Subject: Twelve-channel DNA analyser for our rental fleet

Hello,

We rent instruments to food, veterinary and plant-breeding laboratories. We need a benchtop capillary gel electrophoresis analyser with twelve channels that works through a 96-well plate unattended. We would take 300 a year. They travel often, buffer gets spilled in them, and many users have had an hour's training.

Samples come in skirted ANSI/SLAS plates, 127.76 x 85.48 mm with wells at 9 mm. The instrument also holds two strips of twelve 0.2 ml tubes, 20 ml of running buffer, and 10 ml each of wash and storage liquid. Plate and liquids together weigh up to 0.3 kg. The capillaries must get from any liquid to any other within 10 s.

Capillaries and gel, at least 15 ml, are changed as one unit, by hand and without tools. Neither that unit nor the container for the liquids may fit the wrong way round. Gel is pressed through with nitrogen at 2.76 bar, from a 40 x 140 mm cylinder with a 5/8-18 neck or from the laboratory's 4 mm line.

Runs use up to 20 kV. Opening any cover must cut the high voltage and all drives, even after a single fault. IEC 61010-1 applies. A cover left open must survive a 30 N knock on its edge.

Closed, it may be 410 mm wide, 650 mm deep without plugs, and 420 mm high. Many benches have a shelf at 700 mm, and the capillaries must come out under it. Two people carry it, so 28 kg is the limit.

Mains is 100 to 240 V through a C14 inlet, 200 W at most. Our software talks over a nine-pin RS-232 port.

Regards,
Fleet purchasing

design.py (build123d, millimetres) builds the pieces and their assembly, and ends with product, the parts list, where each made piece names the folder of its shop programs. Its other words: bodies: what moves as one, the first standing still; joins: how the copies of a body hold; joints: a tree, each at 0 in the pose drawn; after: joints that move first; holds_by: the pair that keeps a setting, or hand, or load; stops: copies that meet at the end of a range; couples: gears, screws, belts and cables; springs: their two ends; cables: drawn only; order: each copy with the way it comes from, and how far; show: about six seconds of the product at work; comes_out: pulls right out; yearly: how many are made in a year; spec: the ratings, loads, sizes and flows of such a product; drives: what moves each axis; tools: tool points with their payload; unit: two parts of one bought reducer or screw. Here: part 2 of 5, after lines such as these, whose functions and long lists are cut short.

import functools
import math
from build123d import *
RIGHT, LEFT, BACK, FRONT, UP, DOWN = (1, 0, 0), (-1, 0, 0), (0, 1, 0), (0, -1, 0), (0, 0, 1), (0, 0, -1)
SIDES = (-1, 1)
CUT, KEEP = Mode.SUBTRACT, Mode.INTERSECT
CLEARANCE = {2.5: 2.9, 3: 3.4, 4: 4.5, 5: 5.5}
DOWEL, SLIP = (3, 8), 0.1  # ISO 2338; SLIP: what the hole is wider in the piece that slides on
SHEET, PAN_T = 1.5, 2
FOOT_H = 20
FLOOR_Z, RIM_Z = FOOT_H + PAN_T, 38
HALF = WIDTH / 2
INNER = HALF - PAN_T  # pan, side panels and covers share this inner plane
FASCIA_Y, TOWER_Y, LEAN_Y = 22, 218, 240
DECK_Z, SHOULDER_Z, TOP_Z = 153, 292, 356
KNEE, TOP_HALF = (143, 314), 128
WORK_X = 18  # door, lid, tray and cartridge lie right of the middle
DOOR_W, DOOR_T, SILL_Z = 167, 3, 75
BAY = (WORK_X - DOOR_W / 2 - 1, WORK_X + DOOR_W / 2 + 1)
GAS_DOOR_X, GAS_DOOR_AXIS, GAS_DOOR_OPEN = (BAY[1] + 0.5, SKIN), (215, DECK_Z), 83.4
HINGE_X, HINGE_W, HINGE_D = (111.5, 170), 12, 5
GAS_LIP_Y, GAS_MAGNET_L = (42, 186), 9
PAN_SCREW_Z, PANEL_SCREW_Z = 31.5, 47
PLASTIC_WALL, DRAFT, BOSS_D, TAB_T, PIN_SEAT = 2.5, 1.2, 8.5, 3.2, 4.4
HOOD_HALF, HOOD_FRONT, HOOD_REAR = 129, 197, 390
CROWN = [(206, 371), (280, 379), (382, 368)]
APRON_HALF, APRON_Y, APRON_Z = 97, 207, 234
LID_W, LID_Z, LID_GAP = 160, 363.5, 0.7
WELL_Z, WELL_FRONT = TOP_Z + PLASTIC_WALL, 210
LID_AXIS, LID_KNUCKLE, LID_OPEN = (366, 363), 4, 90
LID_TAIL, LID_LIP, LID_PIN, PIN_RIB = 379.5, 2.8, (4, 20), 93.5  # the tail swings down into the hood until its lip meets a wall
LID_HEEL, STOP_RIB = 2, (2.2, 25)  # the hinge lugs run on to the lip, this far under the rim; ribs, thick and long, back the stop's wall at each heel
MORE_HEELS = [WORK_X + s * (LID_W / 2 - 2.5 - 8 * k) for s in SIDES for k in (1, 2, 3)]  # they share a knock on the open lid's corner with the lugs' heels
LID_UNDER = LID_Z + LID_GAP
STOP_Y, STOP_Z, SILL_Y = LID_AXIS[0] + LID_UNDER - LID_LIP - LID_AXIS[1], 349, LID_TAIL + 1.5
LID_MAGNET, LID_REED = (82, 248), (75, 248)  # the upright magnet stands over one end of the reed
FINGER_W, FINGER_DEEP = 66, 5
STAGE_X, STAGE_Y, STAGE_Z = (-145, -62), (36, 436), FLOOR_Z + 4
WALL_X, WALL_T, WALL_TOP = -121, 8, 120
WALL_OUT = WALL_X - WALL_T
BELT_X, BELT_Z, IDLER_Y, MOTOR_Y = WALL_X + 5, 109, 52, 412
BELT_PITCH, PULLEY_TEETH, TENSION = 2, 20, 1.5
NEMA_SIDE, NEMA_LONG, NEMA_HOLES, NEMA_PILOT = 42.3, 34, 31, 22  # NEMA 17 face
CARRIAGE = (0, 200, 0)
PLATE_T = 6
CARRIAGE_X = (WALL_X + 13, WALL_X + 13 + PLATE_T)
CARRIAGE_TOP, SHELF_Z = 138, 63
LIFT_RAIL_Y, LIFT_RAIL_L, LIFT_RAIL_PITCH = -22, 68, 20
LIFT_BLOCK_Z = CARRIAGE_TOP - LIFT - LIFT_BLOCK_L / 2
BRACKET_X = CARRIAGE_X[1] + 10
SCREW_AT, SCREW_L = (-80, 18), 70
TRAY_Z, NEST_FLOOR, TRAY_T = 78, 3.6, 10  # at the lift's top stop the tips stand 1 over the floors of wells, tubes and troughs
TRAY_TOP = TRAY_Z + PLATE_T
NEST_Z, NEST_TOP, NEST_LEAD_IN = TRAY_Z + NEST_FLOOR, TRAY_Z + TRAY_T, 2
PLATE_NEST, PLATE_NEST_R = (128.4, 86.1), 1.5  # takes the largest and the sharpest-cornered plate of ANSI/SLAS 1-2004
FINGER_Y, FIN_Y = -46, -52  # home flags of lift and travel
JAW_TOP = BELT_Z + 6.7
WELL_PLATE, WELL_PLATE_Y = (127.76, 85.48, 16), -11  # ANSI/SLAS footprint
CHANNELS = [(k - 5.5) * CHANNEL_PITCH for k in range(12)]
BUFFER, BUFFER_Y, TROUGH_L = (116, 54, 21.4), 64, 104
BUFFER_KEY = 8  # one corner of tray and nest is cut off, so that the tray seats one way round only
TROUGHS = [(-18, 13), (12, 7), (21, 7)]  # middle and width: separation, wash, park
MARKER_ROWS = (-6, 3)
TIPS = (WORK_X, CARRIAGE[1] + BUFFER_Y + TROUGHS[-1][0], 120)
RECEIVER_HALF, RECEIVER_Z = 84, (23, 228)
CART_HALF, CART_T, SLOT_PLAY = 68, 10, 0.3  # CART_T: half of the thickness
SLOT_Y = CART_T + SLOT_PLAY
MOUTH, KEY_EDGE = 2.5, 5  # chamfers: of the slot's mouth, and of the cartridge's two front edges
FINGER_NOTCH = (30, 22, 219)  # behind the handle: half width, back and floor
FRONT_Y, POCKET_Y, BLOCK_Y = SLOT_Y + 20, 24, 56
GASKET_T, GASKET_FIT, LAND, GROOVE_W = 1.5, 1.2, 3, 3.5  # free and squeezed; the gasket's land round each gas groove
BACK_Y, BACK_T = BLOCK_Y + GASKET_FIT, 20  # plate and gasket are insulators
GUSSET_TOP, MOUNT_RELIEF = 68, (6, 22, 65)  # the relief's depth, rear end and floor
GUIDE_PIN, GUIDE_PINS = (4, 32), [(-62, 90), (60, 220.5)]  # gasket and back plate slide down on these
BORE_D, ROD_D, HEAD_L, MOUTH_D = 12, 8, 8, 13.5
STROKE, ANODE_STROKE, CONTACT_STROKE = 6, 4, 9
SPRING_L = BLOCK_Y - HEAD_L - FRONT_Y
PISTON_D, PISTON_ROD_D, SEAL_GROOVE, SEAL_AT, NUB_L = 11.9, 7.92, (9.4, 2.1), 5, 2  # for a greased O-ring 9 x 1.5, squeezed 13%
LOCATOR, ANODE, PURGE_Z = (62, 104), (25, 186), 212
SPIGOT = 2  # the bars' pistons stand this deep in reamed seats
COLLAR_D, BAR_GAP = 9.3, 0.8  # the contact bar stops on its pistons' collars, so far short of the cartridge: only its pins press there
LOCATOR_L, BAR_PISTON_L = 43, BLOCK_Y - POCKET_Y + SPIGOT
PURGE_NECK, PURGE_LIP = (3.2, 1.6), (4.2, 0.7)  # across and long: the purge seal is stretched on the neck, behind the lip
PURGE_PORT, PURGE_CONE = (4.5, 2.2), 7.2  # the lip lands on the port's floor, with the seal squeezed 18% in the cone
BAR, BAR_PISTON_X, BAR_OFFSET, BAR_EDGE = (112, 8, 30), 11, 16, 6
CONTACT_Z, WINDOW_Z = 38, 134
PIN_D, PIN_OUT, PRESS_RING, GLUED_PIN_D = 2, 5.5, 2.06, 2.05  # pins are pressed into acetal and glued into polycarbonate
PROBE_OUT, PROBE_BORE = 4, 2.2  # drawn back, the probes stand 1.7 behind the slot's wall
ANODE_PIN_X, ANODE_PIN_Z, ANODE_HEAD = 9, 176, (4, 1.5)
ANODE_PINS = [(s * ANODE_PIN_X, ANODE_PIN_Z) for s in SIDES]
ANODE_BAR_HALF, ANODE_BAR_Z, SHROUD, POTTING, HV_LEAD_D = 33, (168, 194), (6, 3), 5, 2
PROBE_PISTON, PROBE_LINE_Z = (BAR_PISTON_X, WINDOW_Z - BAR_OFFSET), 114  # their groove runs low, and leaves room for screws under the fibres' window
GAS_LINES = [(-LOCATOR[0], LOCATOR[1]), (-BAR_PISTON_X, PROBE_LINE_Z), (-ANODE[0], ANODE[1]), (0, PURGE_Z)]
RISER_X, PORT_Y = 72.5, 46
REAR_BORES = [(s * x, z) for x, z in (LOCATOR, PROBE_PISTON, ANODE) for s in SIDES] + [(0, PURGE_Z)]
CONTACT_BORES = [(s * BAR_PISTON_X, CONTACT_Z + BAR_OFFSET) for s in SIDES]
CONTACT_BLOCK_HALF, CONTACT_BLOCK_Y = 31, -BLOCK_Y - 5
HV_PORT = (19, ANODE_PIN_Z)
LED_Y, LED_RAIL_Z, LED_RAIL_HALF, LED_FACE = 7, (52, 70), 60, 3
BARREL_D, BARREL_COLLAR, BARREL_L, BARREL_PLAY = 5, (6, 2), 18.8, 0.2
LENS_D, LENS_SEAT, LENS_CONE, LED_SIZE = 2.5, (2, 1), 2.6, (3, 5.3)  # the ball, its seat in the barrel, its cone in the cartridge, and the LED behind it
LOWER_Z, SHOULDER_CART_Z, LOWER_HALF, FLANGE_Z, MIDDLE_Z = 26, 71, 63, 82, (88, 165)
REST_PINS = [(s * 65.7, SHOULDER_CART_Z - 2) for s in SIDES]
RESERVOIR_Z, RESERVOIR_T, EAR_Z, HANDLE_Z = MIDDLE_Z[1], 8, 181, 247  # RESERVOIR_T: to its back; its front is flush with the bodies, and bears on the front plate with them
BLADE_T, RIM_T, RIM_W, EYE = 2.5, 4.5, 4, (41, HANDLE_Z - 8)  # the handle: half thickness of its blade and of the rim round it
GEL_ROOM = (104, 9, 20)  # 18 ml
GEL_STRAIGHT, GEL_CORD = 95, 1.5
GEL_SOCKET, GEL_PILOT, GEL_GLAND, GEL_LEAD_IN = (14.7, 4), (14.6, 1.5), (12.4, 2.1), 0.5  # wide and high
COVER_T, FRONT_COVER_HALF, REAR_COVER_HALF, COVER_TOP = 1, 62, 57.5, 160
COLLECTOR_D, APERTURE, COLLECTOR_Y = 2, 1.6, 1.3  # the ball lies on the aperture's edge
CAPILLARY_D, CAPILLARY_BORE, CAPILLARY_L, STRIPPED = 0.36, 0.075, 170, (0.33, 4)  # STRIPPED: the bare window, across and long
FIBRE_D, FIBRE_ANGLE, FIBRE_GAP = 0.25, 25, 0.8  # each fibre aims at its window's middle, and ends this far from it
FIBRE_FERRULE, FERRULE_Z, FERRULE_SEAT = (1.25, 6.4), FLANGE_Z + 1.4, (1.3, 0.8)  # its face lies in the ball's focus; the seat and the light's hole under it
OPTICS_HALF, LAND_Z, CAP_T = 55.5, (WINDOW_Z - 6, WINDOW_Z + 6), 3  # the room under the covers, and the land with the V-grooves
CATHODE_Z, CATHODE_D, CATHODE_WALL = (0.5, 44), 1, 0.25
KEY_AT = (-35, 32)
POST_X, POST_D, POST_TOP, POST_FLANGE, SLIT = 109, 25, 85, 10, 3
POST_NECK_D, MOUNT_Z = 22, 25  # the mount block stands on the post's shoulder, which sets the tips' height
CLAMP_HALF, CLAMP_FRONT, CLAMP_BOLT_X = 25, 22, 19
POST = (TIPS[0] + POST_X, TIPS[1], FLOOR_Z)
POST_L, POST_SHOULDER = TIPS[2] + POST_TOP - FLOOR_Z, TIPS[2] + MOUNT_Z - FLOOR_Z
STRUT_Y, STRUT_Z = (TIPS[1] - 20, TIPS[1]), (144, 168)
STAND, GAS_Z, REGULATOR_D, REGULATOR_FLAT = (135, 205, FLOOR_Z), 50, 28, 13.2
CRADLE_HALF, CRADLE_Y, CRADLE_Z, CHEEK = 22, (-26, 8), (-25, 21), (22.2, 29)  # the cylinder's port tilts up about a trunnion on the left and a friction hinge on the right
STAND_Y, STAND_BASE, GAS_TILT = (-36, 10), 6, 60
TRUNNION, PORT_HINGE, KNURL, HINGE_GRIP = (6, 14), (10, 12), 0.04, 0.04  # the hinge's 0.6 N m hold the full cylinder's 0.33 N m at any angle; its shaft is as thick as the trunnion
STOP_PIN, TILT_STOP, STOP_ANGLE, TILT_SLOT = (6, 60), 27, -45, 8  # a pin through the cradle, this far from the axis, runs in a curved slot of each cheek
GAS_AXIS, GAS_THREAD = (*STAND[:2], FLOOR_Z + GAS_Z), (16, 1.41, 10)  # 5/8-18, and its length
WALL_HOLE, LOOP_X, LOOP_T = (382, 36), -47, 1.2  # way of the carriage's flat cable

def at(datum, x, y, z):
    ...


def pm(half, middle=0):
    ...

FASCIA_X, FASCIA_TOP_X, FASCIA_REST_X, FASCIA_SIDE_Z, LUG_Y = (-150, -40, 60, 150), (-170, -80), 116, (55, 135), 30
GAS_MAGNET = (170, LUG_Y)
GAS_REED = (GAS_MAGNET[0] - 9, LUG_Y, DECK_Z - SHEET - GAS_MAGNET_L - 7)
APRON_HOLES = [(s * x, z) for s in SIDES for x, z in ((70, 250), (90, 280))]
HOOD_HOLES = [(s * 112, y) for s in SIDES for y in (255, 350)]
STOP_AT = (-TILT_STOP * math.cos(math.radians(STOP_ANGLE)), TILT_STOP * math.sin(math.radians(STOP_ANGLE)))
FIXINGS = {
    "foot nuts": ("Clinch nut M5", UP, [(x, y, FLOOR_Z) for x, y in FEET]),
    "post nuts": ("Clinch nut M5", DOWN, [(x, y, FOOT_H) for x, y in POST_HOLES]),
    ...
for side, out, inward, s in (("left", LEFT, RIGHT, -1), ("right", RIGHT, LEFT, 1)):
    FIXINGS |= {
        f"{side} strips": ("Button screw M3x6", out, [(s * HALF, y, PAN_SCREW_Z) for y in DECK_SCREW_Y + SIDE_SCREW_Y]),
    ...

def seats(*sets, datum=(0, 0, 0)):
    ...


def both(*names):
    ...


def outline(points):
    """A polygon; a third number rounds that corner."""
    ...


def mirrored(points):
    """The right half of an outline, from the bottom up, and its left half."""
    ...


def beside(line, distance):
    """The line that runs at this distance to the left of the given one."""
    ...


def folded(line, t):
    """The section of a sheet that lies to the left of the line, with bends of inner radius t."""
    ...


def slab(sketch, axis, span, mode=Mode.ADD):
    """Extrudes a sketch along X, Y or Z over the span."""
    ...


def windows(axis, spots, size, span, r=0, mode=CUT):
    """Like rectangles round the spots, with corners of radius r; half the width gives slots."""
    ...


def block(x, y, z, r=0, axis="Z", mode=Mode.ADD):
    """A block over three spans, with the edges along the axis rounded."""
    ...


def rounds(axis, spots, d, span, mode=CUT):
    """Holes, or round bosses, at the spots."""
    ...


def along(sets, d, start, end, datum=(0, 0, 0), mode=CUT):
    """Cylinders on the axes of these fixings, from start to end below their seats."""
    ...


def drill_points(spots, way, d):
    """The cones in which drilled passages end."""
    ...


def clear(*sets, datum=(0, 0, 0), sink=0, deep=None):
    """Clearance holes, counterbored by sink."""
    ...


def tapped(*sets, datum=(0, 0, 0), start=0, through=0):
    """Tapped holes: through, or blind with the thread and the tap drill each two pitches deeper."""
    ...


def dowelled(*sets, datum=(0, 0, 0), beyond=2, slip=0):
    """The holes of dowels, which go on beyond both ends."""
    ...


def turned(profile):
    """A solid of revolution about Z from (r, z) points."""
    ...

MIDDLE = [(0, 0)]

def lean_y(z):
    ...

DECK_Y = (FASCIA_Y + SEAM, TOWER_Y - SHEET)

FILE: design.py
def make_gas_door():
    (left, right), (front, rear), top = GAS_DOOR_X, GAS_LIP_Y, (DECK_Z - SHEET, DECK_Z)
    with BuildPart() as door:
        block(GAS_DOOR_X, DECK_Y, top)
        block((left, left + 3 * SHEET), (front - 2, rear + 2), top, mode=CUT)
        slab(folded([(left + 8, DECK_Z), (left, DECK_Z), (left, DECK_Z - 10)], SHEET), "Y", GAS_LIP_Y)  # stiffens the door, and the fingers lift it here
        windows("Z", [(x, GAS_DOOR_AXIS[0]) for x in HINGE_X], (HINGE_W + 0.6, HINGE_D + 1.2), top)  # the hinges' knuckles show in these notches
        along(["leaf studs"], 3, -SHEET, 0)
        clear("gas magnet")
    return door.part


def bowed(arc, *corners):
    """A sketch of one arc through three points, closed over the corners."""
    with BuildSketch() as sketch:
        with BuildLine():
            ThreePointArc(*arc)
            Polyline(arc[-1], *corners, arc[0])
        make_face()
    return sketch.sketch


def rectangle(u, v, r=0):
    return outline([(u[0], v[0], r), (u[1], v[0], r), (u[1], v[1], r), (u[0], v[1], r)])


def disc(spot, d):
    with BuildSketch() as sketch:
        with Locations(spot):
            Circle(d / 2)
    return sketch.sketch


def drafted(sketch, axis, start, end, mode=Mode.ADD, draft=DRAFT):
    """Extrudes a sketch along Y or Z from start to end, narrowing by the draft."""
    face = ({"Y": Plane.XZ.offset(-start), "Z": Plane.XY.offset(start)}[axis] * sketch).face()
    way = Vector(BACK if axis == "Y" else UP) * (end - start)
    add(Solid.extrude_taper(face if face.normal_at().dot(way) > 0 else -face, way, draft), mode=mode)


def insert_seat(spot, axis, mouth, floor):
    """The hole of a heat-set insert in a boss that is cored down to the wall."""
    rounds(axis, [spot], 4, (mouth, mouth + math.copysign(5, floor - mouth)))
    drafted(disc(spot, 3.7), axis, mouth, floor, CUT)


def fascia_body(wall):
    low, high, half, (left, right), sill = FOOT_H + wall, DECK_Z - wall, HALF - wall, (BAY[0] - wall, BAY[1] + wall), SILL_Z - wall
    with BuildPart() as body:
        slab(bowed([(8 + wall, low), (wall, 88), (9 + wall, high)], (FASCIA_Y, high), (FASCIA_Y, low)), "X", pm(HALF))
        drafted(rectangle(pm(half), (low, high)), "Y", FASCIA_Y, -1, KEEP)
        if not wall:
            fillet(body.faces().filter_by(GeomType.CYLINDER)[0].edges(), 2.5)
        drafted(rectangle((left, right), (sill, 2 * DECK_Z)), "Y", FASCIA_Y, -1, CUT, -DRAFT)
    return body.part


def fascia_moulding():
    under = DECK_Z - SHEET
    with BuildPart() as inside:  # tabs and bosses
        for x in (*FASCIA_TOP_X, FASCIA_REST_X):
            drafted(rectangle(pm(6, x), (under - TAB_T, under + 0.15)), "Y", 5, LUG_Y + 6, draft=DRAFT / 2)
        for s, z in [(s, z) for s in SIDES for z in FASCIA_SIDE_Z]:
            drafted(rectangle(sorted((s * (INNER - TAB_T), s * (INNER + 0.15))), pm(6, z)), "Y", 3, LUG_Y + 6, draft=DRAFT / 2)
        shelf = GAS_REED[2] + (LUG_Y - 3) * math.tan(math.radians(DRAFT / 2))
        drafted(rectangle((GAS_REED[0] - 12, GAS_MAGNET[0]), (shelf - 2.4, shelf)), "Y", 3, LUG_Y + 4, draft=DRAFT / 2)
        for x in FASCIA_X:
            drafted(disc((x, PAN_SCREW_Z), BOSS_D), "Y", 5, FASCIA_Y)
            insert_seat((x, PAN_SCREW_Z), "Y", FASCIA_Y, 10)
        slab(bowed([(9.5, FOOT_H), (1.5, 88), (10.5, DECK_Z)], (2 * LUG_Y, DECK_Z), (2 * LUG_Y, FOOT_H)), "X", pm(HALF), KEEP)
    with BuildPart() as fascia:
        add(fascia_body(0))
        add(fascia_body(3), mode=CUT)
        add(inside.part)
    return fascia.part


def make_fascia():
    with BuildPart() as fascia:
        add(fascia_moulding())
        along(["fascia top inserts", *both("fascia inserts")], 4, -0.5, TAB_T + 0.5)
    return fascia.part


def apron_body(wall):
    top, low = TOP_Z - 0.2 - wall, APRON_Z - 0.3 + wall
    side = [(APRON_HALF + 0.3 - wall, low), (116.2 - wall, SHOULDER_Z), (HOOD_HALF + 0.7 - wall, top)]
    with BuildSketch() as front:
        with BuildLine():
            left, right = ThreePointArc(*[(-x, z) for x, z in side]), ThreePointArc(*side)
            Line(left @ 0, right @ 0)
            Line(left @ 1, right @ 1)
        make_face()
    with BuildPart() as body:
        slab(bowed([(APRON_Y + wall, APRON_Z - 1), (199 + wall, 295), (HOOD_FRONT + wall, TOP_Z)],
                   (lean_y(TOP_Z), TOP_Z), (TOWER_Y, SHOULDER_Z), (TOWER_Y, APRON_Z - 1)), "X", pm(HALF))
        drafted(front.sketch, "Y", lean_y(TOP_Z) + 1, HOOD_FRONT - 5, KEEP)
        if not wall:
            fillet(body.faces().sort_by(Axis.Y)[0].edges().sort_by(Axis.Z)[:3], 2.5)
    return body.part


def make_hood_front():
    with BuildPart() as bosses:
        for spot in APRON_HOLES:
            drafted(disc(spot, BOSS_D), "Y", HOOD_FRONT, TOWER_Y)
        add(apron_body(1.5), mode=KEEP)
    with BuildPart() as apron:
        add(apron_body(0))
        add(apron_body(3), mode=CUT)
        add(bosses.part)
        for x, z in APRON_HOLES:
            insert_seat((x, z), "Y", TOWER_Y, 208.5 if z < 260 else 204.5)
    return apron.part


@functools.cache
def hood_body(wall):
    (front, brow), (y, crown), (rear, tail) = CROWN
    half = HOOD_HALF - wall
    with BuildPart() as body:
        slab(bowed([(front + 0.6 * wall, brow - wall), (y, crown - wall), (rear - 0.6 * wall, tail - wall)],
                   (HOOD_REAR - 1.2 * wall, TOP_Z), (HOOD_FRONT + 1.2 * wall, TOP_Z)), "X", pm(HALF))
        if not wall:
            fillet(body.edges().filter_by(Axis.X).sort_by(Axis.Z)[-2:], 5)
        slab(outline(mirrored([(half, TOP_Z), (half - 4, crown + 1)])), "Y", (HOOD_FRONT - 5, HOOD_REAR + 5), KEEP)
        if not wall:
            fillet([e for e in body.edges() if abs(e.center().X) > TOP_HALF - 10 and e.center().Z > TOP_Z + 1], 2.5)
    return body.part


def hood_skin():
    """The hood's top before it is cored out: the lid's seat, the well under the lid and its openings."""
    half, radius = LID_W / 2 + LID_GAP, (FINGER_W ** 2 / 4 + FINGER_DEEP ** 2) / (2 * FINGER_DEEP)
    with BuildPart() as skin:
        add(hood_body(0))
        drafted(rectangle(pm(half, WORK_X), (WELL_FRONT, SILL_Y)), "Z", WELL_Z, 400, CUT, -DRAFT)
        drafted(rectangle(pm(half + (LID_Z - WELL_Z) * math.tan(math.radians(DRAFT)), WORK_X), (0, LID_AXIS[0])), "Z", LID_Z, 400, CUT, -DRAFT)
        block(pm(half, WORK_X), (STOP_Y, SILL_Y), (TOP_Z, WELL_Z), mode=CUT)  # the lid's tail passes here
        rounds("Y", [(WORK_X, LID_Z - FINGER_DEEP + 0.2 + radius)], 2 * radius, (HOOD_FRONT - 1, WELL_FRONT + 1))  # finger recess
        block(pm(CART_HALF + 3, WORK_X), (TIPS[1] - 26, TIPS[1] + 20), (TOP_Z, WELL_Z), 3, mode=CUT)  # cartridge slot, with room for a finger on both sides of the handle
        windows("Z", [at(TIPS, *KEY_AT, 0)[:2]], (32, 18), (TOP_Z, WELL_Z), 3)  # key socket
    return skin.part


def stop_ribs():
    """They tie the lid's stop to the well's floor at each heel, and taper away over the receiver."""
    thick, long = STOP_RIB
    with BuildPart() as ribs:
        for x in (*pm((LID_W - thick) / 2, WORK_X), *MORE_HEELS):
            drafted(rectangle(pm(thick / 2, x), (STOP_Y - long, STOP_Y)), "Z", TOP_Z, STOP_Z, draft=DRAFT / 2)
        slab(outline([(STOP_Y - long, TOP_Z), (STOP_Y - 2 * PLASTIC_WALL, STOP_Z), (STOP_Y, STOP_Z), (STOP_Y, TOP_Z)]), "X", pm(HALF), KEEP)
    return ribs.part


def hood_moulding():
    half, wall = LID_W / 2 + LID_GAP, PLASTIC_WALL
    with BuildPart() as room:
        add(hood_body(wall))
        drafted(rectangle(pm(half + wall, WORK_X), (0, SILL_Y + 2)), "Z", TOP_Z, 400, CUT, -DRAFT)
        drafted(rectangle(pm(half + PIN_SEAT, WORK_X), pm(5, LID_AXIS[0])), "Z", TOP_Z, 400, CUT, -DRAFT)  # pads of the lid's pins
        for x in pm(PIN_RIB, WORK_X):  # ribs that hold their outer ends
            drafted(rectangle(pm(1.1, x), pm(5, LID_AXIS[0])), "Z", TOP_Z, 400, CUT, -DRAFT / 2)
        for spot in HOOD_HOLES:
            drafted(disc(spot, BOSS_D - 0.5), "Z", TOP_Z, 400, CUT, -DRAFT)
    with BuildPart() as hood:
        add(hood_skin())
        add(room.part, mode=CUT)
        drafted(rectangle(pm(LID_W / 2, WORK_X), (STOP_Y - wall, STOP_Y)), "Z", TOP_Z, STOP_Z, draft=DRAFT / 2)  # the lid's stop
        add(stop_ribs())
        for s in SIDES:  # the lid's seat is cored out beside the finger recess
            slab(outline([(WORK_X + s * x, z) for x, z in ((12, TOP_Z), (half, TOP_Z), (half - 0.1, LID_Z - 3.5), (FINGER_W / 2 - 3, LID_Z - 3.5))]), "Y", (HOOD_FRONT + 5.5, WELL_FRONT - wall), CUT)
        for x, y in HOOD_HOLES:
            insert_seat((x, y), "Z", TOP_Z, 374.5 if y < 300 else 370)
    return hood.part


def make_hood_top():
    with BuildPart() as hood:
        add(hood_moulding())
        rounds("X", [LID_AXIS], LID_PIN[0], pm(PIN_RIB + 3, WORK_X))
        for s in SIDES:
            rounds("X", [LID_AXIS], LID_PIN[0] + 0.5, (WORK_X + s * (PIN_RIB + 3), s * HALF))  # the pins go in through the sides
    return hood.part


def lid_body(wall):
    with BuildPart() as body:
        add(hood_body(wall))
        drafted(rectangle(pm(LID_W / 2 - wall, WORK_X), (0, LID_TAIL - wall)), "Z", LID_UNDER, 400, KEEP)
    return body.part


def lid_moulding():
    half, top, key = LID_W / 2, CROWN[1][1], at(TIPS, *KEY_AT, 0)
    hinge, knuckle = LID_AXIS[0], LID_AXIS[1] - LID_KNUCKLE
    with BuildPart() as inside:
        for s in SIDES:  # hinge lugs, and the deepened rims that carry them
            drafted(rectangle(pm(2.2, WORK_X + s * (half - 2.5)), (hinge - 6, LID_TAIL)), "Z", top - 6, WELL_Z, draft=DRAFT / 2)
            drafted(rectangle(pm(1.3, WORK_X + s * (half - 1.7)), (hinge - 50, hinge)), "Z", top - 2, WELL_Z, draft=DRAFT / 2)
        for x in MORE_HEELS:  # as deep as the lugs, and tied to the lid's top ahead of the axis by ribs that end behind the key's guard
            drafted(rectangle(pm(2.2, x), (hinge - 6, LID_TAIL)), "Z", top - 6, WELL_Z, draft=DRAFT / 2)
            drafted(rectangle(pm(1.3, x), (hinge - 30, hinge)), "Z", top - 2, WELL_Z, draft=DRAFT / 2)
        slab(outline([(hinge - 49, top), (hinge - 48, LID_UNDER + 0.5), (hinge - 10, knuckle), (hinge + LID_KNUCKLE, knuckle, LID_KNUCKLE - 0.1), (hinge + LID_KNUCKLE + 0.3, top)]), "X", pm(HALF), KEEP)
        drafted(rectangle(pm(half - 0.5, WORK_X), (LID_TAIL - 2.3, LID_TAIL - 0.3)), "Z", LID_UNDER + 1, LID_UNDER - LID_LIP)  # lip of the tail
        for x in (*pm(half - 2.5, WORK_X), *MORE_HEELS):  # heels of the lugs, and those beside them
            drafted(rectangle(pm(2.2, x), (hinge, LID_TAIL - 1)), "Z", top - 6, LID_UNDER - LID_HEEL, draft=DRAFT / 2)
        for x in pm(half - 10, WORK_X):  # rest pads
            drafted(rectangle(pm(1, x), (WELL_FRONT - 6.5, WELL_FRONT - 1)), "Z", top, LID_Z, draft=DRAFT / 2)
        for (x, y), (long, wide), low in ((TIPS[:2], (42, 7), TIPS[2] + HANDLE_Z + 1), (key[:2], (20, 15), LID_Z - 2)):  # bar over the cartridge's handle, guard round the key
            drafted(rectangle(pm(long, x), pm(wide, y), 3), "Z", top, low, draft=DRAFT / 2)
            drafted(rectangle(pm(long - 1.6, x), pm(wide - 1.6, y), 1.5), "Z", low, top, CUT, DRAFT / 2)
        drafted(disc(LID_MAGNET, 10), "Z", top, WELL_Z + 1)
        drafted(disc(LID_MAGNET, 5.5), "Z", WELL_Z + 1, top, CUT)
        rounds("Z", [LID_MAGNET], 6.2, (WELL_Z + 1, WELL_Z + 4))
        add(hood_body(1), mode=KEEP)
    with BuildPart() as lid:
        add(lid_body(0))
        add(lid_body(PLASTIC_WALL), mode=CUT)
        add(inside.part)
    return lid.part


def make_lid():
    with BuildPart() as lid:
        add(lid_moulding())
        for s in SIDES:
            rounds("X", [LID_AXIS], LID_PIN[0] + 0.2, (WORK_X + s * (LID_W / 2 - 6), WORK_X + s * HALF))
    return lid.part


def make_sample_door():
    front = FASCIA_Y - DOOR_T
    with BuildPart() as door:
        slab(folded([(TOWER_Y - 1, DECK_Z), (front, DECK_Z), (front, SILL_Z)], DOOR_T), "X", pm(DOOR_W / 2, WORK_X))
    return door.part


# Stage
def make_stage_base():
    with BuildPart() as base:
        block(STAGE_X, STAGE_Y, (FLOOR_Z, STAGE_Z), 3)
        clear("stage", "wall")
        add([Solid.make_cone(4.6, 0, 4.6, Plane(seat)) for seat in FIXINGS["wall"][2]], mode=CUT)
        tapped("travel sensor", through=8)
        dowelled("stage dowels")
    return base.part


def make_stage_wall():
    (front, rear), wall, ear = STAGE_Y, (WALL_OUT, WALL_X), BELT_Z + 23
    with BuildPart() as part:
        slab(outline([(front, STAGE_Z), (rear, STAGE_Z), (rear, ear, 3), (MOTOR_Y - 24, ear, 3), (MOTOR_Y - 24, WALL_TOP, 7), (front, WALL_TOP, 3)]), "X", wall)
        windows("X", [(MOTOR_Y, BELT_Z)], (NEMA_PILOT + 0.2 + 2 * TENSION, NEMA_PILOT + 0.2), wall, (NEMA_PILOT + 0.2) / 2)  # the motor slides to tension the belt
        windows("X", [seat[1:] for seat in FIXINGS["travel motor"][2]], (CLEARANCE[3] + 2 * TENSION, CLEARANCE[3]), wall, CLEARANCE[3] / 2)
        rounds("X", [WALL_HOLE], 12, wall)
        tapped("travel rail", "idler", "buffers", "Motor board posts", "rack post", through=20)
        tapped("wall", "strut foot")
        dowelled("rail dowels")
    return part.part


def make_carriage_plate():
    low, front = SHELF_Z - 5, FIN_Y - 8
    with BuildPart() as plate:
        slab(outline([(front, STAGE_Z + 5), (FIN_Y + 6, STAGE_Z + 5), (FIN_Y + 6, low, 7), (42, low, 3), (42, CARRIAGE_TOP, 3),
                      (-42, CARRIAGE_TOP, 3), (front, 95, 3)]), "X", CARRIAGE_X)
        block((CARRIAGE_X[0] + 2, CARRIAGE_X[1]), (front, FIN_Y + 6), (STAGE_Z, STAGE_Z + 14), mode=CUT)  # home flag
        clear("carriage", datum=CARRIAGE, sink=3)
        clear("shelf", "belt jaw", datum=CARRIAGE)
        tapped("lift rail", "lift sensor", datum=CARRIAGE, through=12)
        tapped("carriage top", datum=CARRIAGE)
        dowelled("block dowels", "lift dowels", datum=CARRIAGE)
    return plate.part


def make_motor_shelf():
    x, y = SCREW_AT
    with BuildPart() as shelf:
        slab(outline([(CARRIAGE_X[1], -36), (LOOP_X + 15, -36, 3), (LOOP_X + 15, -22, 3), (x + 22, -22, 5.5), (x + 22, y + 22, 3), (CARRIAGE_X[1], y + 22)]), "Z", (SHELF_Z, SHELF_Z + PLATE_T))
        rounds("Z", [SCREW_AT], NEMA_PILOT + 0.1, (SHELF_Z, SHELF_Z + PLATE_T))
        clear("lift motor", datum=CARRIAGE)
        tapped("shelf", datum=CARRIAGE)
        tapped("shelf clamp", datum=CARRIAGE, through=12)
    return shelf.part


def make_carriage_top():
    with BuildPart() as top:
        block((CARRIAGE_X[0] - 2, SCREW_AT[0] + 10), (-40, 32), (CARRIAGE_TOP, CARRIAGE_TOP + SHEET), 3)
        clear("carriage top", datum=CARRIAGE)
    return top.part


def make_belt_jaw():
    with BuildPart() as jaw:
        block((WALL_X + 0.8, CARRIAGE_X[0]), pm(17), (BELT_Z - 3.5, JAW_TOP))
        block((WALL_X, BELT_X + 3.2), pm(17), (JAW_TOP - 1.2, JAW_TOP), mode=CUT)  # step that squeezes the belt; its teeth are left off
        tapped("belt jaw", "belt cap", datum=CARRIAGE, through=20)
    return jaw.part


def make_belt_cap():
    with BuildPart() as cap:
        block((WALL_X + 0.8, CARRIAGE_X[0] - 0.1), pm(17), (JAW_TOP, JAW_TOP + SHEET), 1)
        clear("belt cap", datum=CARRIAGE)
    return cap.part


def make_lift_bracket():
    low, face = SHELF_Z + PLATE_T, BRACKET_X + PLATE_T
    with BuildPart() as bracket:
        slab(outline([(BRACKET_X, low), (-62, low), (-62, TRAY_Z), (face, TRAY_Z), (face, LIFT_BLOCK_Z + 11), (BRACKET_X, LIFT_BLOCK_Z + 11)]), "Y", pm(13, LIFT_RAIL_Y))
        block((BRACKET_X - 2, BRACKET_X), (LIFT_RAIL_Y + 10, LIFT_RAIL_Y + 13), (low, LIFT_BLOCK_Z + 11))  # lies against the rail block's side
        clear("lift bracket", datum=CARRIAGE, sink=2.5)
        tapped("tray", datum=CARRIAGE, through=18)
    return bracket.part


def buffer_outline(play, r):
    w, h, cut = BUFFER[0] / 2 + play, BUFFER[1] / 2 + play, BUFFER_KEY + play * (2 - math.sqrt(2))
    return outline([(-w, -h, r), (w - cut, -h, r), (w, cut - h, r), (w, h, r), (-w, h, r)])


def make_tray_frame():
    """Its neck lies against the lift bracket's upright, which squares the rows to the rail."""
    front, rear, left, right, neck = WELL_PLATE_Y - 48, BUFFER_Y + 32, WORK_X - 70, WORK_X + 70, BRACKET_X + PLATE_T
    x, y = SCREW_AT
    with BuildPart() as tray:
        slab(outline([(left, front, 4), (right, front, 4), (right, rear, 4), (left + 6, rear, 4), (left + 6, y + 40, 7), (x, y + 14, 7), (x - 13, y + 14, 3),
                      (x - 13, y - 14, 3), (neck, y - 14, 3.5), (neck, FINGER_Y + 1, 3.5), (CARRIAGE_X[1] + 5.5, FINGER_Y + 1), (CARRIAGE_X[1] + 5.5, FINGER_Y - 1),
                      (neck + 8, FINGER_Y - 1, 7)]), "Z", (TRAY_Z, NEST_TOP))
        block((CARRIAGE_X[1], left), (front, rear), (TRAY_TOP, NEST_TOP), mode=CUT)
        windows("Z", [(WORK_X, WELL_PLATE_Y)], PLATE_NEST, (NEST_Z, NEST_TOP), PLATE_NEST_R)
        slab(Pos(WORK_X, BUFFER_Y) * buffer_outline(0.2, 3.2), "Z", (NEST_Z, NEST_TOP), CUT)
        chamfer([edge for wire in tray.faces().sort_by(Axis.Z)[-1].inner_wires() for edge in wire.edges()], NEST_LEAD_IN)
        for middle, size, ledge in ((WELL_PLATE_Y, WELL_PLATE, 7), (BUFFER_Y, BUFFER, 8)):
            windows("Z", [(WORK_X, middle)], (round(size[0]) - 2 * ledge, round(size[1]) - 2 * ledge), (TRAY_Z, NEST_Z), 7)
        rounds("Z", [SCREW_AT], 10.4, (TRAY_Z, TRAY_TOP))
        clear("tray", datum=CARRIAGE)
        tapped("lift nut", datum=CARRIAGE, through=12)
    return tray.part


def make_buffer_tray():
    with BuildPart() as tray:
        slab(buffer_outline(0, 4), "Z", (0, BUFFER[2]))
        for y, width in TROUGHS:
            windows("Z", [(0, y)], (TROUGH_L, width), (1.4, BUFFER[2]), 3.5)
        rounds("Z", [(x, y) for x in CHANNELS for y in MARKER_ROWS], 6.3, (0, BUFFER[2]))  # two strips of 0.2 ml tubes
    return tray.part


# Receiver
def bar_span(row, way):
    """The heights between which a pin bar lies, with play: its pistons stand above (1) or below (-1) its row."""
    return row - way * (BAR_EDGE + 0.5), row + way * (BAR[2] - BAR_EDGE + 0.5)


def rear_windows(span):
    windows("Y", [(0, WINDOW_Z)], (110, 10), span, 5)  # detector fibres
    windows("Y", [(0, 40)], (30, 14), span, 5)  # lead of the LED board


def gas_lands(land):
    """The gasket's outline: a land round each bore and groove, webs that make it one piece, and an ear for each guide pin."""
    (_, low), (_, second), *_, (_, high) = GAS_LINES
    edge = GROOVE_W / 2 + land
    with BuildSketch() as lands:
        with Locations(*REAR_BORES):
            Circle(MOUTH_D / 2 + land)
        for x, z in GAS_LINES:
            with Locations(((x + RISER_X) / 2, z)):
                SlotCenterToCenter(RISER_X - x, 2 * edge)
        add(rectangle((-BAR_PISTON_X - MOUTH_D / 2, RISER_X + edge), (low, second)))  # the two lowest grooves share a land
        add(rectangle(pm(BAR_PISTON_X), (second, PROBE_PISTON[1] + edge)))
        add(rectangle(pm(land - 1, LOCATOR[0]), (low, high)))
        for (x, z), root in zip(GUIDE_PINS, (low, high)):
            with Locations((x, (z + root) / 2)):
                SlotCenterToCenter(abs(z - root), GUIDE_PIN[0] + 2 * land, rotation=90)
    return lands.sketch


def make_receiver_block():
    with BuildPart() as part:
        block(pm(RECEIVER_HALF), (-SLOT_Y, BACK_Y), RECEIVER_Z)
        slab(gas_lands(LAND + 0.4), "Y", (BLOCK_Y, BACK_Y), CUT)  # the back plate bolts down solid round this seat
        block(pm(CART_HALF + SLOT_PLAY), pm(SLOT_Y), RECEIVER_Z, mode=CUT)
        block(pm(LED_RAIL_HALF + 0.5), (0, POCKET_Y), (29, 78), 7, "Y", CUT)
        block(pm(BAR[0] / 2 + 0.5), (0, POCKET_Y), bar_span(WINDOW_Z, -1), 7, "Y", CUT)
        block((-ANODE_BAR_HALF - 3, CART_HALF + SLOT_PLAY), (0, POCKET_Y), (ANODE_BAR_Z[0] - 3, ANODE_BAR_Z[1] + 3), 7, "Y", CUT)  # gallery of the anode bar and its lead
        drafted(rectangle(pm(CART_HALF + SLOT_PLAY), (-2 * SLOT_Y, SLOT_Y), 0.5), "Z", RECEIVER_Z[1] - MOUTH, RECEIVER_Z[1], CUT, -45)
        block(pm(FINGER_NOTCH[0]), (0, FINGER_NOTCH[1]), (FINGER_NOTCH[2], RECEIVER_Z[1] + 10), 7, "Y", CUT)
        rear_windows((0, BACK_Y))
        rounds("Y", REAR_BORES, ROD_D, (0, BLOCK_Y))
        rounds("Y", REAR_BORES, BORE_D, (FRONT_Y, BLOCK_Y))
        rounds("Y", REAR_BORES, MOUTH_D, (BLOCK_Y - NUB_L, BLOCK_Y))  # the seals pass the gas grooves untouched, to a counterbored mouth
        for x, z in GAS_LINES:  # gas grooves under the gasket
            windows("Y", [((x + RISER_X) / 2, z)], (RISER_X - x + GROOVE_W, GROOVE_W), (BLOCK_Y - NUB_L, BLOCK_Y), GROOVE_W / 2)
        rounds("Y", [(RISER_X, z) for _, z in GAS_LINES], 2.2, (PORT_Y, BLOCK_Y))
        tapped("receiver barbs", datum=TIPS)
        rounds("X", [HV_PORT], 6, (CART_HALF - 2, RECEIVER_HALF))
        rounds("Y", REST_PINS, 4, (0, SLOT_Y + 9))
        rounds("Y", GUIDE_PINS, GUIDE_PIN[0], (BACK_Y + BACK_T - GUIDE_PIN[1] - 1, BLOCK_Y))
        dowelled("mount dowels", datum=TIPS, slip=SLIP)
        drill_points(seats("mount dowels", datum=at(TIPS, DOWEL[1] + 2, 0, 0)), LEFT, DOWEL[0] + SLIP)
        tapped("front plate", "front plate top", "back plate", "key socket", "mount", "gusset flange", "led rail", datum=TIPS)
    return part.part


def make_front_plate():
    with BuildPart() as plate:
        slab(outline(mirrored([(RECEIVER_HALF, RECEIVER_Z[0]), (RECEIVER_HALF, RECEIVER_Z[1]), (52, RECEIVER_Z[1]), (52, 198, 7)])), "Y", (-FRONT_Y, -SLOT_Y))  # notch for the fingers
        block(pm(BAR[0] / 2 + 0.5), (-POCKET_Y, 0), bar_span(CONTACT_Z, 1), 7, "Y", CUT)
        windows("Y", [(0, CONTACT_Z)], (108, 9), (-FRONT_Y, 0), 4.5)
        rounds("Y", CONTACT_BORES, ROD_D, (-FRONT_Y, 0))
        rounds("Y", REST_PINS, 4.1, (-SLOT_Y - 6, 0))
        slab(outline([(-SLOT_Y, RECEIVER_Z[1] - MOUTH), (-SLOT_Y, RECEIVER_Z[1]), (-SLOT_Y - MOUTH, RECEIVER_Z[1])]), "X", pm(RECEIVER_HALF), CUT)
        dowelled("key pins", datum=TIPS, beyond=1)
        clear("front plate", "front plate top", datum=TIPS)
        tapped("contact block", "Sense board posts", datum=TIPS)
    return plate.part


def make_receiver_gasket():
    with BuildPart() as gasket:
        slab(gas_lands(LAND), "Y", (BLOCK_Y, BLOCK_Y + GASKET_T))
        rounds("Y", GUIDE_PINS, GUIDE_PIN[0] + 2 * SLIP, (BLOCK_Y, BLOCK_Y + GASKET_T))
    return gasket.part


def make_back_plate():
    span = (BACK_Y, BACK_Y + BACK_T)
    with BuildPart() as plate:
        block(pm(RECEIVER_HALF), span, RECEIVER_Z, 2, "Y")
        rear_windows(span)
        rounds("Y", GUIDE_PINS, GUIDE_PIN[0] + SLIP, span)
        clear("back plate", datum=TIPS)
    return plate.part


def make_contact_block():
    with BuildPart() as part:
        block(pm(CONTACT_BLOCK_HALF), (CONTACT_BLOCK_Y, -FRONT_Y), (CONTACT_Z + 6, 100), 2, "Y")
        rounds("Y", CONTACT_BORES, BORE_D, (-BLOCK_Y, -FRONT_Y))
        tapped("contact barb", datum=TIPS, through=10.5)
        along(["contact barb"], 4.2, 0, 12.5, TIPS)
        along(["contact barb"], 3, 0, CONTACT_BLOCK_HALF + BAR_PISTON_X, TIPS)
        clear("contact block", datum=TIPS, sink=5)
    return part.part

def make_pin_bar():
    """Carries twelve probes or twelve spring pins; z = 0 is its back, the row lies on y = 0."""
    pistons = [(s * BAR_PISTON_X, BAR_OFFSET) for s in SIDES]
    with BuildPart() as bar:
        block(pm(BAR[0] / 2), (-BAR_EDGE, BAR[2] - BAR_EDGE), (0, BAR[1]), 7)
        rounds("Z", [(x, 0) for x in CHANNELS], PIN_D, (0, BAR[1]))
        rounds("Z", pistons, CLEARANCE[3], (0, BAR[1]))
        rounds("Z", pistons, 6, (4.8, BAR[1]))
        rounds("Z", pistons, ROD_D, (0, SPIGOT))
    return bar.part


ANODE_FACE, POTTING_Y = RESERVOIR_T + ANODE_STROKE, POCKET_Y - POTTING
CUP_D, CUP_L, HV_LEAD_Y = 2.4, 3, POTTING_Y + 1.6  # the solder cups of the anode contacts


def potting_outline():
    (low, high), end = pm(POTTING / 2, ANODE_PIN_Z), -ANODE_PIN_X - 4
    return outline([(end, low, 2), (ANODE_BAR_HALF, low), (ANODE_BAR_HALF, high), (end, high, 2)])


def make_anode_bar():
    """Its face lands on the reservoir, and shrouds both contacts. Their lead is soldered and potted in its back, on the bench."""
    with BuildPart() as bar:
        block(pm(ANODE_BAR_HALF), (ANODE_FACE, POCKET_Y), ANODE_BAR_Z, 4, "Y")
        slab(potting_outline(), "Y", (POTTING_Y, POCKET_Y), CUT)
        rounds("Y", ANODE_PINS, GLUED_PIN_D, (ANODE_FACE, POTTING_Y))
        rounds("Y", ANODE_PINS, SHROUD[0], (ANODE_FACE, ANODE_FACE + SHROUD[1]))
        rounds("Y", REAR_BORES[4:6], ROD_D, (POCKET_Y - SPIGOT, POCKET_Y))
        clear("anode bar", datum=TIPS, sink=4)
    return bar.part


def piston_profile(length, nose=0.4, collar=0):
    """(r, z) from the rear nub to the nose, which has a chamfer or cone. A collar of that length stands ahead of the head, inside the spring."""
    head, rod, root, (low, high) = PISTON_D / 2, PISTON_ROD_D / 2, SEAL_GROOVE[0] / 2, pm(SEAL_GROOVE[1] / 2, SEAL_AT)
    return [(0, 0), (ROD_D / 2, 0), (ROD_D / 2, NUB_L), (head, NUB_L), (head, low), (root, low), (root, high), (head, high), (head, HEAD_L - 0.4),
            (head - 0.4, HEAD_L), *([(COLLAR_D / 2, HEAD_L), (COLLAR_D / 2, HEAD_L + collar)] if collar else []), (rod, HEAD_L + collar),
            (rod, length - nose), (rod - nose, length), (0, length)]


LOCATOR_CONE, PIN_L, PURGE_BORE, ORIFICE = 3, 12, (4, 38), 0.5
COLLAR_L, COLLAR_RELIEF = SPRING_L - CONTACT_STROKE, (7.5, 2)  # the relief leaves the collar a flat face
PURGE_L = BLOCK_Y - STROKE - RESERVOIR_T + PURGE_PORT[1]
PURGE_SHOULDER = PURGE_L - PURGE_LIP[1] - PURGE_NECK[1]
PURGE_NOSE = [(PURGE_LIP[0] / 2 - 0.3, PURGE_L), (PURGE_LIP[0] / 2, PURGE_L - 0.3), (PURGE_LIP[0] / 2, PURGE_SHOULDER), (PISTON_ROD_D / 2, PURGE_SHOULDER)]


def make_locator_piston():
    return turned(piston_profile(LOCATOR_L, LOCATOR_CONE))


def make_bar_piston():
    with BuildPart() as piston:
        add(turned(piston_profile(BAR_PISTON_L, collar=COLLAR_L)))
        with Locations((0, 0, HEAD_L + COLLAR_L)):
            add(tube(ROD_D, (ROD_D - COLLAR_RELIEF[0]) / 2, COLLAR_RELIEF[1]), mode=CUT)
        rounds("Z", MIDDLE, 3, (BAR_PISTON_L - 8.5, BAR_PISTON_L))
        rounds("Z", MIDDLE, 2.5, (BAR_PISTON_L - 10, BAR_PISTON_L))
    return piston.part


def make_purge_piston():
    with BuildPart() as piston:
        add(turned([*piston_profile(PURGE_L)[:-3], *reversed(PURGE_NOSE), (0, PURGE_L)]))
        rounds("Z", MIDDLE, ROD_D, (PURGE_SHOULDER, PURGE_SHOULDER + PURGE_NECK[1]))
        rounds("Z", MIDDLE, PURGE_NECK[0], (PURGE_SHOULDER, PURGE_SHOULDER + PURGE_NECK[1]), Mode.ADD)
        rounds("Z", MIDDLE, PURGE_BORE[0], (0, PURGE_BORE[1]))
        drill_points([(0, 0, PURGE_BORE[1])], UP, PURGE_BORE[0])
        rounds("Z", MIDDLE, ORIFICE, (0, PURGE_L))  # a quarter of the valve's bore in area, so that the piston has full pressure on its way
    return piston.part


# A piston's spring gives 8 N at rest, against 4 N of seal friction. The twelve barrels press with 1.9 N in all, less than the cartridge weighs.
# With all lines on, the pistons press the cartridge onto the front plate with 121 N, at 159 above the tips: well inside its bearing face, which runs from 26 to 194.
PISTON_SPRING, BARREL_SPRING = (11.2, 0.8, 5.5, 30), (5, 0.3, 13, 13)  # outside, wire, active coils, free length


def tube(outer, wall, length):
    with BuildPart() as part:
        rounds("Z", MIDDLE, outer, (0, length), Mode.ADD)
        rounds("Z", MIDDLE, outer - 2 * wall, (0, length))
    return part.part


def make_piston_spring():
    return tube(*PISTON_SPRING[:2], SPRING_L)


def make_barrel_spring():
    return tube(*BARREL_SPRING[:2], BARREL_SPRING_L)


def make_led_rail():
    spots = [(x, LED_Y) for x in CHANNELS]
    with BuildPart() as rail:
        slab(outline(mirrored([(53.8, LED_FACE), (53.8, 12), (LED_RAIL_HALF, 12), (LED_RAIL_HALF, POCKET_Y)])), "Z", LED_RAIL_Z)
        rounds("Z", spots, BARREL_D + BARREL_PLAY, LED_RAIL_Z)  # a barrel floats, and its ball centres it in the cartridge's cone
        rounds("Z", spots, BARREL_COLLAR[0] + BARREL_PLAY, (LED_RAIL_Z[0], LED_RAIL_Z[1] - 4))
        clear("led rail", datum=TIPS)
        tapped("led board", datum=TIPS)
    return rail.part


BARREL_BORE = LED_SIZE[0] + 0.1
BARREL_PROFILE = [(0, 0), (BARREL_COLLAR[0] / 2, 0), (BARREL_COLLAR[0] / 2, BARREL_COLLAR[1]), (BARREL_D / 2, BARREL_COLLAR[1]),
                  (BARREL_D / 2, BARREL_L - 0.3), (BARREL_D / 2 - 0.3, BARREL_L), (0, BARREL_L)]
LENS_Z = FLANGE_Z + LENS_CONE / 2 - LENS_D / math.sqrt(2)
BARREL_Z = LENS_Z - math.sqrt(LENS_D ** 2 - LENS_SEAT[0] ** 2) / 2 - BARREL_L
BARREL_SPRING_L = round(BARREL_Z - LED_RAIL_Z[0], 2)
LED_Z = BARREL_Z + BARREL_L - LENS_SEAT[1] - math.sqrt(LED_SIZE[0] ** 2 - LENS_SEAT[0] ** 2) / 2 + LED_SIZE[0] / 2 - LED_SIZE[1]  # its dome lies against the seat, right behind the ball


def make_led_barrel():
    with BuildPart() as barrel:
        add(turned(BARREL_PROFILE))
        rounds("Z", MIDDLE, LENS_SEAT[0], (0, BARREL_L))
        rounds("Z", MIDDLE, BARREL_BORE, (0, BARREL_L - LENS_SEAT[1]))
    return barrel.part


POST_R, NECK_R = POST_D / 2 - 0.02, POST_NECK_D / 2 - 0.02
POST_HEAD = [(NECK_R - 1, POST_L), (NECK_R, POST_L - 1), (NECK_R, POST_SHOULDER), (POST_R, POST_SHOULDER)]


def make_post():
    return turned([(0, 0), (POST_R - 1, 0), (POST_R, 1), *reversed(POST_HEAD), (0, POST_L)])


def slit_collar(x, d, z, bolts, datum):
    """The post's bore at x, slit to the right, and the screws that draw it shut."""
    rounds("Z", [(x, 0)], d, z)
    block((x, x + CLAMP_HALF), pm(SLIT / 2), z, mode=CUT)
    clear(bolts, datum=datum, deep=CLAMP_FRONT)
    tapped(bolts, datum=datum)


def make_mount_block():
    span, (deep, rear, floor) = (MOUNT_Z, POST_TOP), MOUNT_RELIEF
    with BuildPart() as part:
        block(pm(CLAMP_HALF, POST_X), (-CLAMP_FRONT, BLOCK_Y), span)
        block(pm(deep, RECEIVER_HALF), (-2 * CLAMP_FRONT, rear), (floor, POST_TOP), 5.5, mode=CUT)
        slit_collar(POST_X, POST_NECK_D, span, "mount clamp", TIPS)
        clear("mount", datum=TIPS, sink=30)
        dowelled("mount dowels", datum=TIPS, beyond=1)
        drill_points(seats("mount dowels", datum=at(TIPS, -1, 0, 0)), RIGHT, DOWEL[0])
    return part.part


def make_post_foot():
    with BuildPart() as foot:
        slab(outline(mirrored([(36, 0), (36, POST_FLANGE), (CLAMP_FRONT, POST_FLANGE), (CLAMP_FRONT, 50)])), "X", pm(CLAMP_HALF))
        slit_collar(0, POST_D, (0, 50), "foot clamp", POST)
        clear("post foot", datum=POST)
        dowelled("foot dowels", datum=POST, beyond=5)
    return foot.part


def make_strut_foot():
    with BuildPart() as foot:
        slab(outline([(WALL_OUT - 1, WALL_TOP), (WALL_X, WALL_TOP), (WALL_X, STRUT_Z[0], 5.5), (-95, STRUT_Z[0]), (-95, STRUT_Z[1]), (WALL_OUT - 1, STRUT_Z[1])]), "Y", STRUT_Y)
        along(["strut foot"], CLEARANCE[4], 0, 50)
        tapped("gusset web")
    return foot.part


def make_gusset():
    face, y, low, high = TIPS[0] - RECEIVER_HALF, STRUT_Y[1], STRUT_Z[0] + 2, TIPS[2] + GUSSET_TOP
    with BuildPart() as gusset:
        slab(folded([(WALL_X, y), (face, y), (face, y + 28)], PAN_T), "Z", (low, high))
        slab(outline([(WALL_X, STRUT_Z[1]), (face - 16, high), (WALL_X, high)]), "Y", (y, y + PAN_T), CUT)
        windows("Y", [seat[::2] for seat in FIXINGS["gusset web"][2]], (CLEARANCE[4], CLEARANCE[4] + 3), (y, y + PAN_T), CLEARANCE[4] / 2)  # the post alone gives the height
        clear("gusset flange")
    return gusset.part


# Gel cartridge
def key_edges():
    """The chamfers of both front edges, which pass the receiver's key pins."""
    for s in SIDES:
        slab(outline([(s * (CART_HALF - KEY_EDGE), -CART_T), (s * CART_HALF, -CART_T), (s * CART_HALF, KEY_EDGE - CART_T)][::s]), "Z", (0, HANDLE_Z), CUT)


def key_edge_lines(low, high):
    """Where the planes of these chamfers lie 0.5 outside the cartridge, from below a body to above it."""
    return [[(s * (CART_HALF + 0.5), KEY_EDGE + 0.5 - CART_T, z) for z in (low - 6, high + 6)[::-s]] for s in SIDES]


def cones(spots, way, d):
    """Countersinks of 90 degrees."""
    add([Solid.make_cone(d / 2, 0, d / 2, Plane(spot, z_dir=way)) for spot in spots], mode=CUT)


def oblong(width, span, mode):
    windows("Z", MIDDLE, (GEL_STRAIGHT + width, width), span, width / 2, mode)


def make_lower_body():
    web, top, fibres = POCKET_Y - BAR[1] - CONTACT_STROKE - BAR_GAP, MIDDLE_Z[0], [(x, LED_Y) for x in CHANNELS]
    with BuildPart() as body:
        slab(outline(mirrored([(LOWER_HALF - 2, LOWER_Z), (LOWER_HALF, LOWER_Z + 2), (LOWER_HALF, SHOULDER_CART_Z, 2.1),
                               (CART_HALF - 1.5, SHOULDER_CART_Z), (CART_HALF, SHOULDER_CART_Z + 1.5), (CART_HALF, top)])), "Y", pm(CART_T))
        key_edges()
        block(pm(LOWER_HALF), (LED_FACE - 0.5, CART_T), (0, FLANGE_Z), mode=CUT)  # the LED barrels stand in this relief
        block(pm(BAR[0] / 2 + 1), (-CART_T, -web), (0, FLANGE_Z), 2.5, "Y", CUT)
        windows("Y", [(x, (CONTACT_Z + FLANGE_Z) / 2) for x in CHANNELS], (5, FLANGE_Z - CONTACT_Z), (-CART_T, 0.8), 2.5)  # the capillaries run in these grooves
        rounds("Y", [(x, CONTACT_Z) for x in CHANNELS], 6.5, pm(CART_T))  # contact ports
        rounds("Z", [(x, 0) for x in CHANNELS], CATHODE_D + 0.1, (LOWER_Z, CONTACT_Z))
        rounds("Z", [(x, 0) for x in CHANNELS], 1.2, (FLANGE_Z - 2, top))
        rounds("Z", fibres, FERRULE_SEAT[0], (FERRULE_Z, top))
        drill_points([(*spot, FERRULE_Z) for spot in fibres], DOWN, FERRULE_SEAT[0])
        rounds("Z", fibres, FERRULE_SEAT[1], (FLANGE_Z, FERRULE_Z))
        cones([(*spot, FLANGE_Z) for spot in fibres], UP, LENS_CONE)  # centre the barrels' balls under the fibres
        clear("lower body", datum=TIPS)
    return body.part


SEAT_D, PROBE_LEAD_IN = 8, 3.2
WINDOWS = [(x, WINDOW_Z) for x in CHANNELS]
FIBRE_WAY = Vector(math.sin(math.radians(FIBRE_ANGLE)), 0, -math.cos(math.radians(FIBRE_ANGLE)))  # from the window down along the fibre
GROOVES = [(CAPILLARY_D, Vector(DOWN), -7, 7), (FIBRE_D, FIBRE_WAY, 0, 7.3)]  # what lies in each, its way, and its ends from the window's middle


def v_grooves():
    """Square channels, stood on a corner, that just hold capillary and fibre with their axes in the plane y = 0."""
    for d, way, start, end in GROOVES:
        with BuildSketch() as section:
            Rectangle(d, d, rotation=45)
        add([Solid.extrude((Plane(Vector(x, 0, z) + way * start, BACK, way) * section.sketch).face(), way * (end - start)) for x, z in WINDOWS], mode=CUT)


def groove_roots(side):
    """The roots of both kinds of groove, in the land (1) or in its cap (-1)."""
    return [[[tuple(Vector(x, side * d / math.sqrt(2), z) + way * end) for end in ends] for x, z in WINDOWS] for d, way, *ends in GROOVES]


def make_middle_body():
    (low, high), room = MIDDLE_Z, pm(OPTICS_HALF)
    floor, roof = low + 4, high - GEL_SOCKET[1] - 4
    with BuildPart() as body:
        block(pm(CART_HALF), pm(CART_T), MIDDLE_Z)
        oblong(GEL_SOCKET[0], (high - GEL_SOCKET[1], high), CUT)  # takes the reservoir's spigot, and holds its walls in against the purge pressure
        chamfer(body.faces().sort_by(Axis.Z)[-1].inner_wires()[0].edges(), GEL_LEAD_IN)
        key_edges()
        block(pm(FRONT_COVER_HALF), (-CART_T, COVER_T - CART_T), (0, COVER_TOP), 3.2, "Y", CUT)
        block(pm(REAR_COVER_HALF), (CART_T - COVER_T, CART_T), (0, COVER_TOP), 3.2, "Y", CUT)
        block(room, (-CART_T, 0), (floor, roof), 3.5, "Y", CUT)  # down to the land
        block(room, (-CART_T, 1), (LAND_Z[1], roof), 3.5, "Y", CUT)
        block(room, pm(CART_T), (floor, LAND_Z[0]), 3.5, "Y", CUT)  # room for the excitation fibres
        v_grooves()
        rounds("Y", WINDOWS, APERTURE, pm(CART_T))
        rounds("Y", WINDOWS, PROBE_BORE, (COLLECTOR_Y - math.sqrt(COLLECTOR_D ** 2 - APERTURE ** 2) / 2, CART_T))  # lens and probe share one bore
        cones([(x, CART_T - COVER_T, z) for x, z in WINDOWS], FRONT, PROBE_LEAD_IN)
        for s in SIDES:
            block((s * (CART_HALF - 1.5), s * CART_HALF), pm(3.5), (low + 4, high - 4), 3.5, "X", CUT)
        cones([(s * LOCATOR[0], CART_T, LOCATOR[1]) for s in SIDES], FRONT, SEAT_D)  # seats of the locators
        rounds("Y", [(s * LOCATOR[0], LOCATOR[1]) for s in SIDES], 2.5, (4, CART_T))
        rounds("Z", [(x, 0) for x in CHANNELS], 1.2, (low, floor))
        rounds("Z", [(x, LED_Y) for x in CHANNELS], 1.8, (low, floor))
        rounds("Z", [(x, 0) for x in CHANNELS], 0.5, (roof, high))
        tapped("lower body", "reservoir", datum=TIPS)
    return body.part


def make_groove_cap():
    """Closes the land's V-grooves with its own; the glue is cured through its holes, which then let the spent light out."""
    with BuildPart() as cap:
        block(pm(OPTICS_HALF - 0.2), (-CAP_T, 0), LAND_Z, 1, "Y")
        v_grooves()
        rounds("Y", WINDOWS, APERTURE, (-CAP_T, 0))
    return cap.part


def cover_outline(half):
    return outline(mirrored([(half - 0.2, MIDDLE_Z[0] + 0.2), (half - 0.2, COVER_TOP - 0.2, 3)]))


def make_front_cover():
    with BuildPart() as cover:
        slab(cover_outline(FRONT_COVER_HALF), "Y", (-CART_T, COVER_T - CART_T))
    return cover.part


def make_rear_cover():
    with BuildPart() as cover:
        slab(cover_outline(REAR_COVER_HALF), "Y", (CART_T - COVER_T, CART_T))
        rounds("Y", WINDOWS, PROBE_LEAD_IN, pm(CART_T))
    return cover.part


GLAND_Z = RESERVOIR_Z - GEL_PILOT[1]
SPIGOT_Z = GLAND_Z - GEL_GLAND[1]


def make_reservoir():
    t, handle = RESERVOIR_T, [(57, 190), (57, 226), (47, HANDLE_Z), (0, HANDLE_Z)]
    with BuildPart() as part:
        slab(outline(mirrored([handle[0], *[(*p, 6) for p in handle[1:3]]])), "Y", pm(RIM_T))
        blade = beside(handle, RIM_W)
        for s in SIDES:  # the fingers pinch the blade under the rim
            slab(outline(mirrored([blade[0], *[(*p, 4.5) for p in blade[1:3]]])), "Y", (s * BLADE_T, s * RIM_T), CUT)
        slab(outline(mirrored([(CART_HALF, RESERVOIR_Z), (CART_HALF, EAR_Z), (57, EAR_Z, 2.5), (57, 194), (14, 199, 2.5), (14, 205, 5), (7.5, 209, 2.5), (7.5, PURGE_Z + 7.5, 7.4)])), "Y", (-CART_T, t))
        key_edges()
        oblong(GEL_PILOT[0], (GLAND_Z, RESERVOIR_Z), Mode.ADD)
        oblong(GEL_GLAND[0], (SPIGOT_Z, GLAND_Z), Mode.ADD)
        rounds("Y", [(s * EYE[0], EYE[1]) for s in SIDES], 4.5, pm(t))
        windows("Y", [(x, 181) for x in CHANNELS[4:8]], (4, 21), (-CART_T, 1.5 - CART_T), 2)  # grip ribs; the outer grooves run out at the top
        windows("Y", [(x, 187) for x in CHANNELS[:4] + CHANNELS[8:]], (4, 33), (-CART_T, 1.5 - CART_T), 2)
        rounds("Y", [(0, PURGE_Z)], 4, (-CART_T, 3 - CART_T))
        windows("Z", MIDDLE, GEL_ROOM[:2], (SPIGOT_Z, SPIGOT_Z + GEL_ROOM[2]), GEL_ROOM[1] / 2)
        rounds("Z", MIDDLE, 4, (RESERVOIR_Z, PURGE_Z + 2))  # purge passage
        drill_points([(0, 0, PURGE_Z + 2)], UP, 4)
        rounds("Y", [(0, PURGE_Z)], 2, (0, t))
        rounds("Y", [(0, PURGE_Z)], PURGE_PORT[0], (t - PURGE_PORT[1], t))
        cones([(0, t, PURGE_Z)], FRONT, PURGE_CONE)
        rounds("Y", ANODE_PINS, GLUED_PIN_D, (0, t))
        clear("reservoir", datum=TIPS, sink=3)
    return part.part


ANODE_PIN_PROFILE = [(0, 0), (ANODE_HEAD[0] / 2, 0), (ANODE_HEAD[0] / 2, ANODE_HEAD[1]), (1, ANODE_HEAD[1]), (1, 8.7), (0.7, 9), (0, 9)]


def make_anode_pin():
    return turned(ANODE_PIN_PROFILE)


def make_cathode():
    return tube(CATHODE_D, CATHODE_WALL, CATHODE_Z[1] - CATHODE_Z[0])


# Gas, detector and electrics
SLOT_END = math.degrees((TILT_SLOT - STOP_PIN[0]) / 2 / TILT_STOP)  # the slot's end centres lie this far inside the pin's arc


def tilt_arc(share):
    """A point (y, z) of the stop slot's middle line."""
    angle = math.radians(STOP_ANGLE + SLOT_END + share * (GAS_TILT - 2 * SLOT_END))
    return -TILT_STOP * math.cos(angle), GAS_Z + TILT_STOP * math.sin(angle)


def make_regulator_stand():
    (inner, outer), top = CHEEK, GAS_Z + 19
    with BuildSketch() as slot:
        with BuildLine() as arc:
            ThreePointArc(*map(tilt_arc, (0, 0.5, 1)))
        SlotArc(arc.edge(), TILT_SLOT)
    with BuildPart() as stand:
        slab(outline(mirrored([(outer, 0), (outer, top), (inner, top), (inner, STAND_BASE, 8.5)])), "Y", STAND_Y)
        rounds("X", [(0, GAS_Z)], TRUNNION[0], (-outer, 0))
        rounds("X", [(0, GAS_Z)], PORT_HINGE[0], (0, outer))
        slab(slot.sketch, "X", pm(outer), CUT)
        tapped("stand", datum=STAND, through=PAN_T + STAND_BASE)
    return stand.part


def make_regulator_cradle():
    with BuildPart() as cradle:
        block(pm(CRADLE_HALF), CRADLE_Y, CRADLE_Z, 3, "Y")
        rounds("Y", MIDDLE, REGULATOR_D, CRADLE_Y)
        rounds("X", MIDDLE, TRUNNION[0] + SLIP, (-CRADLE_HALF, 0))
        rounds("X", MIDDLE, TRUNNION[0], (0, CRADLE_HALF))
        rounds("X", [STOP_AT], STOP_PIN[0], pm(CRADLE_HALF))
        tapped("regulator", datum=GAS_AXIS, through=12)
    return cradle.part
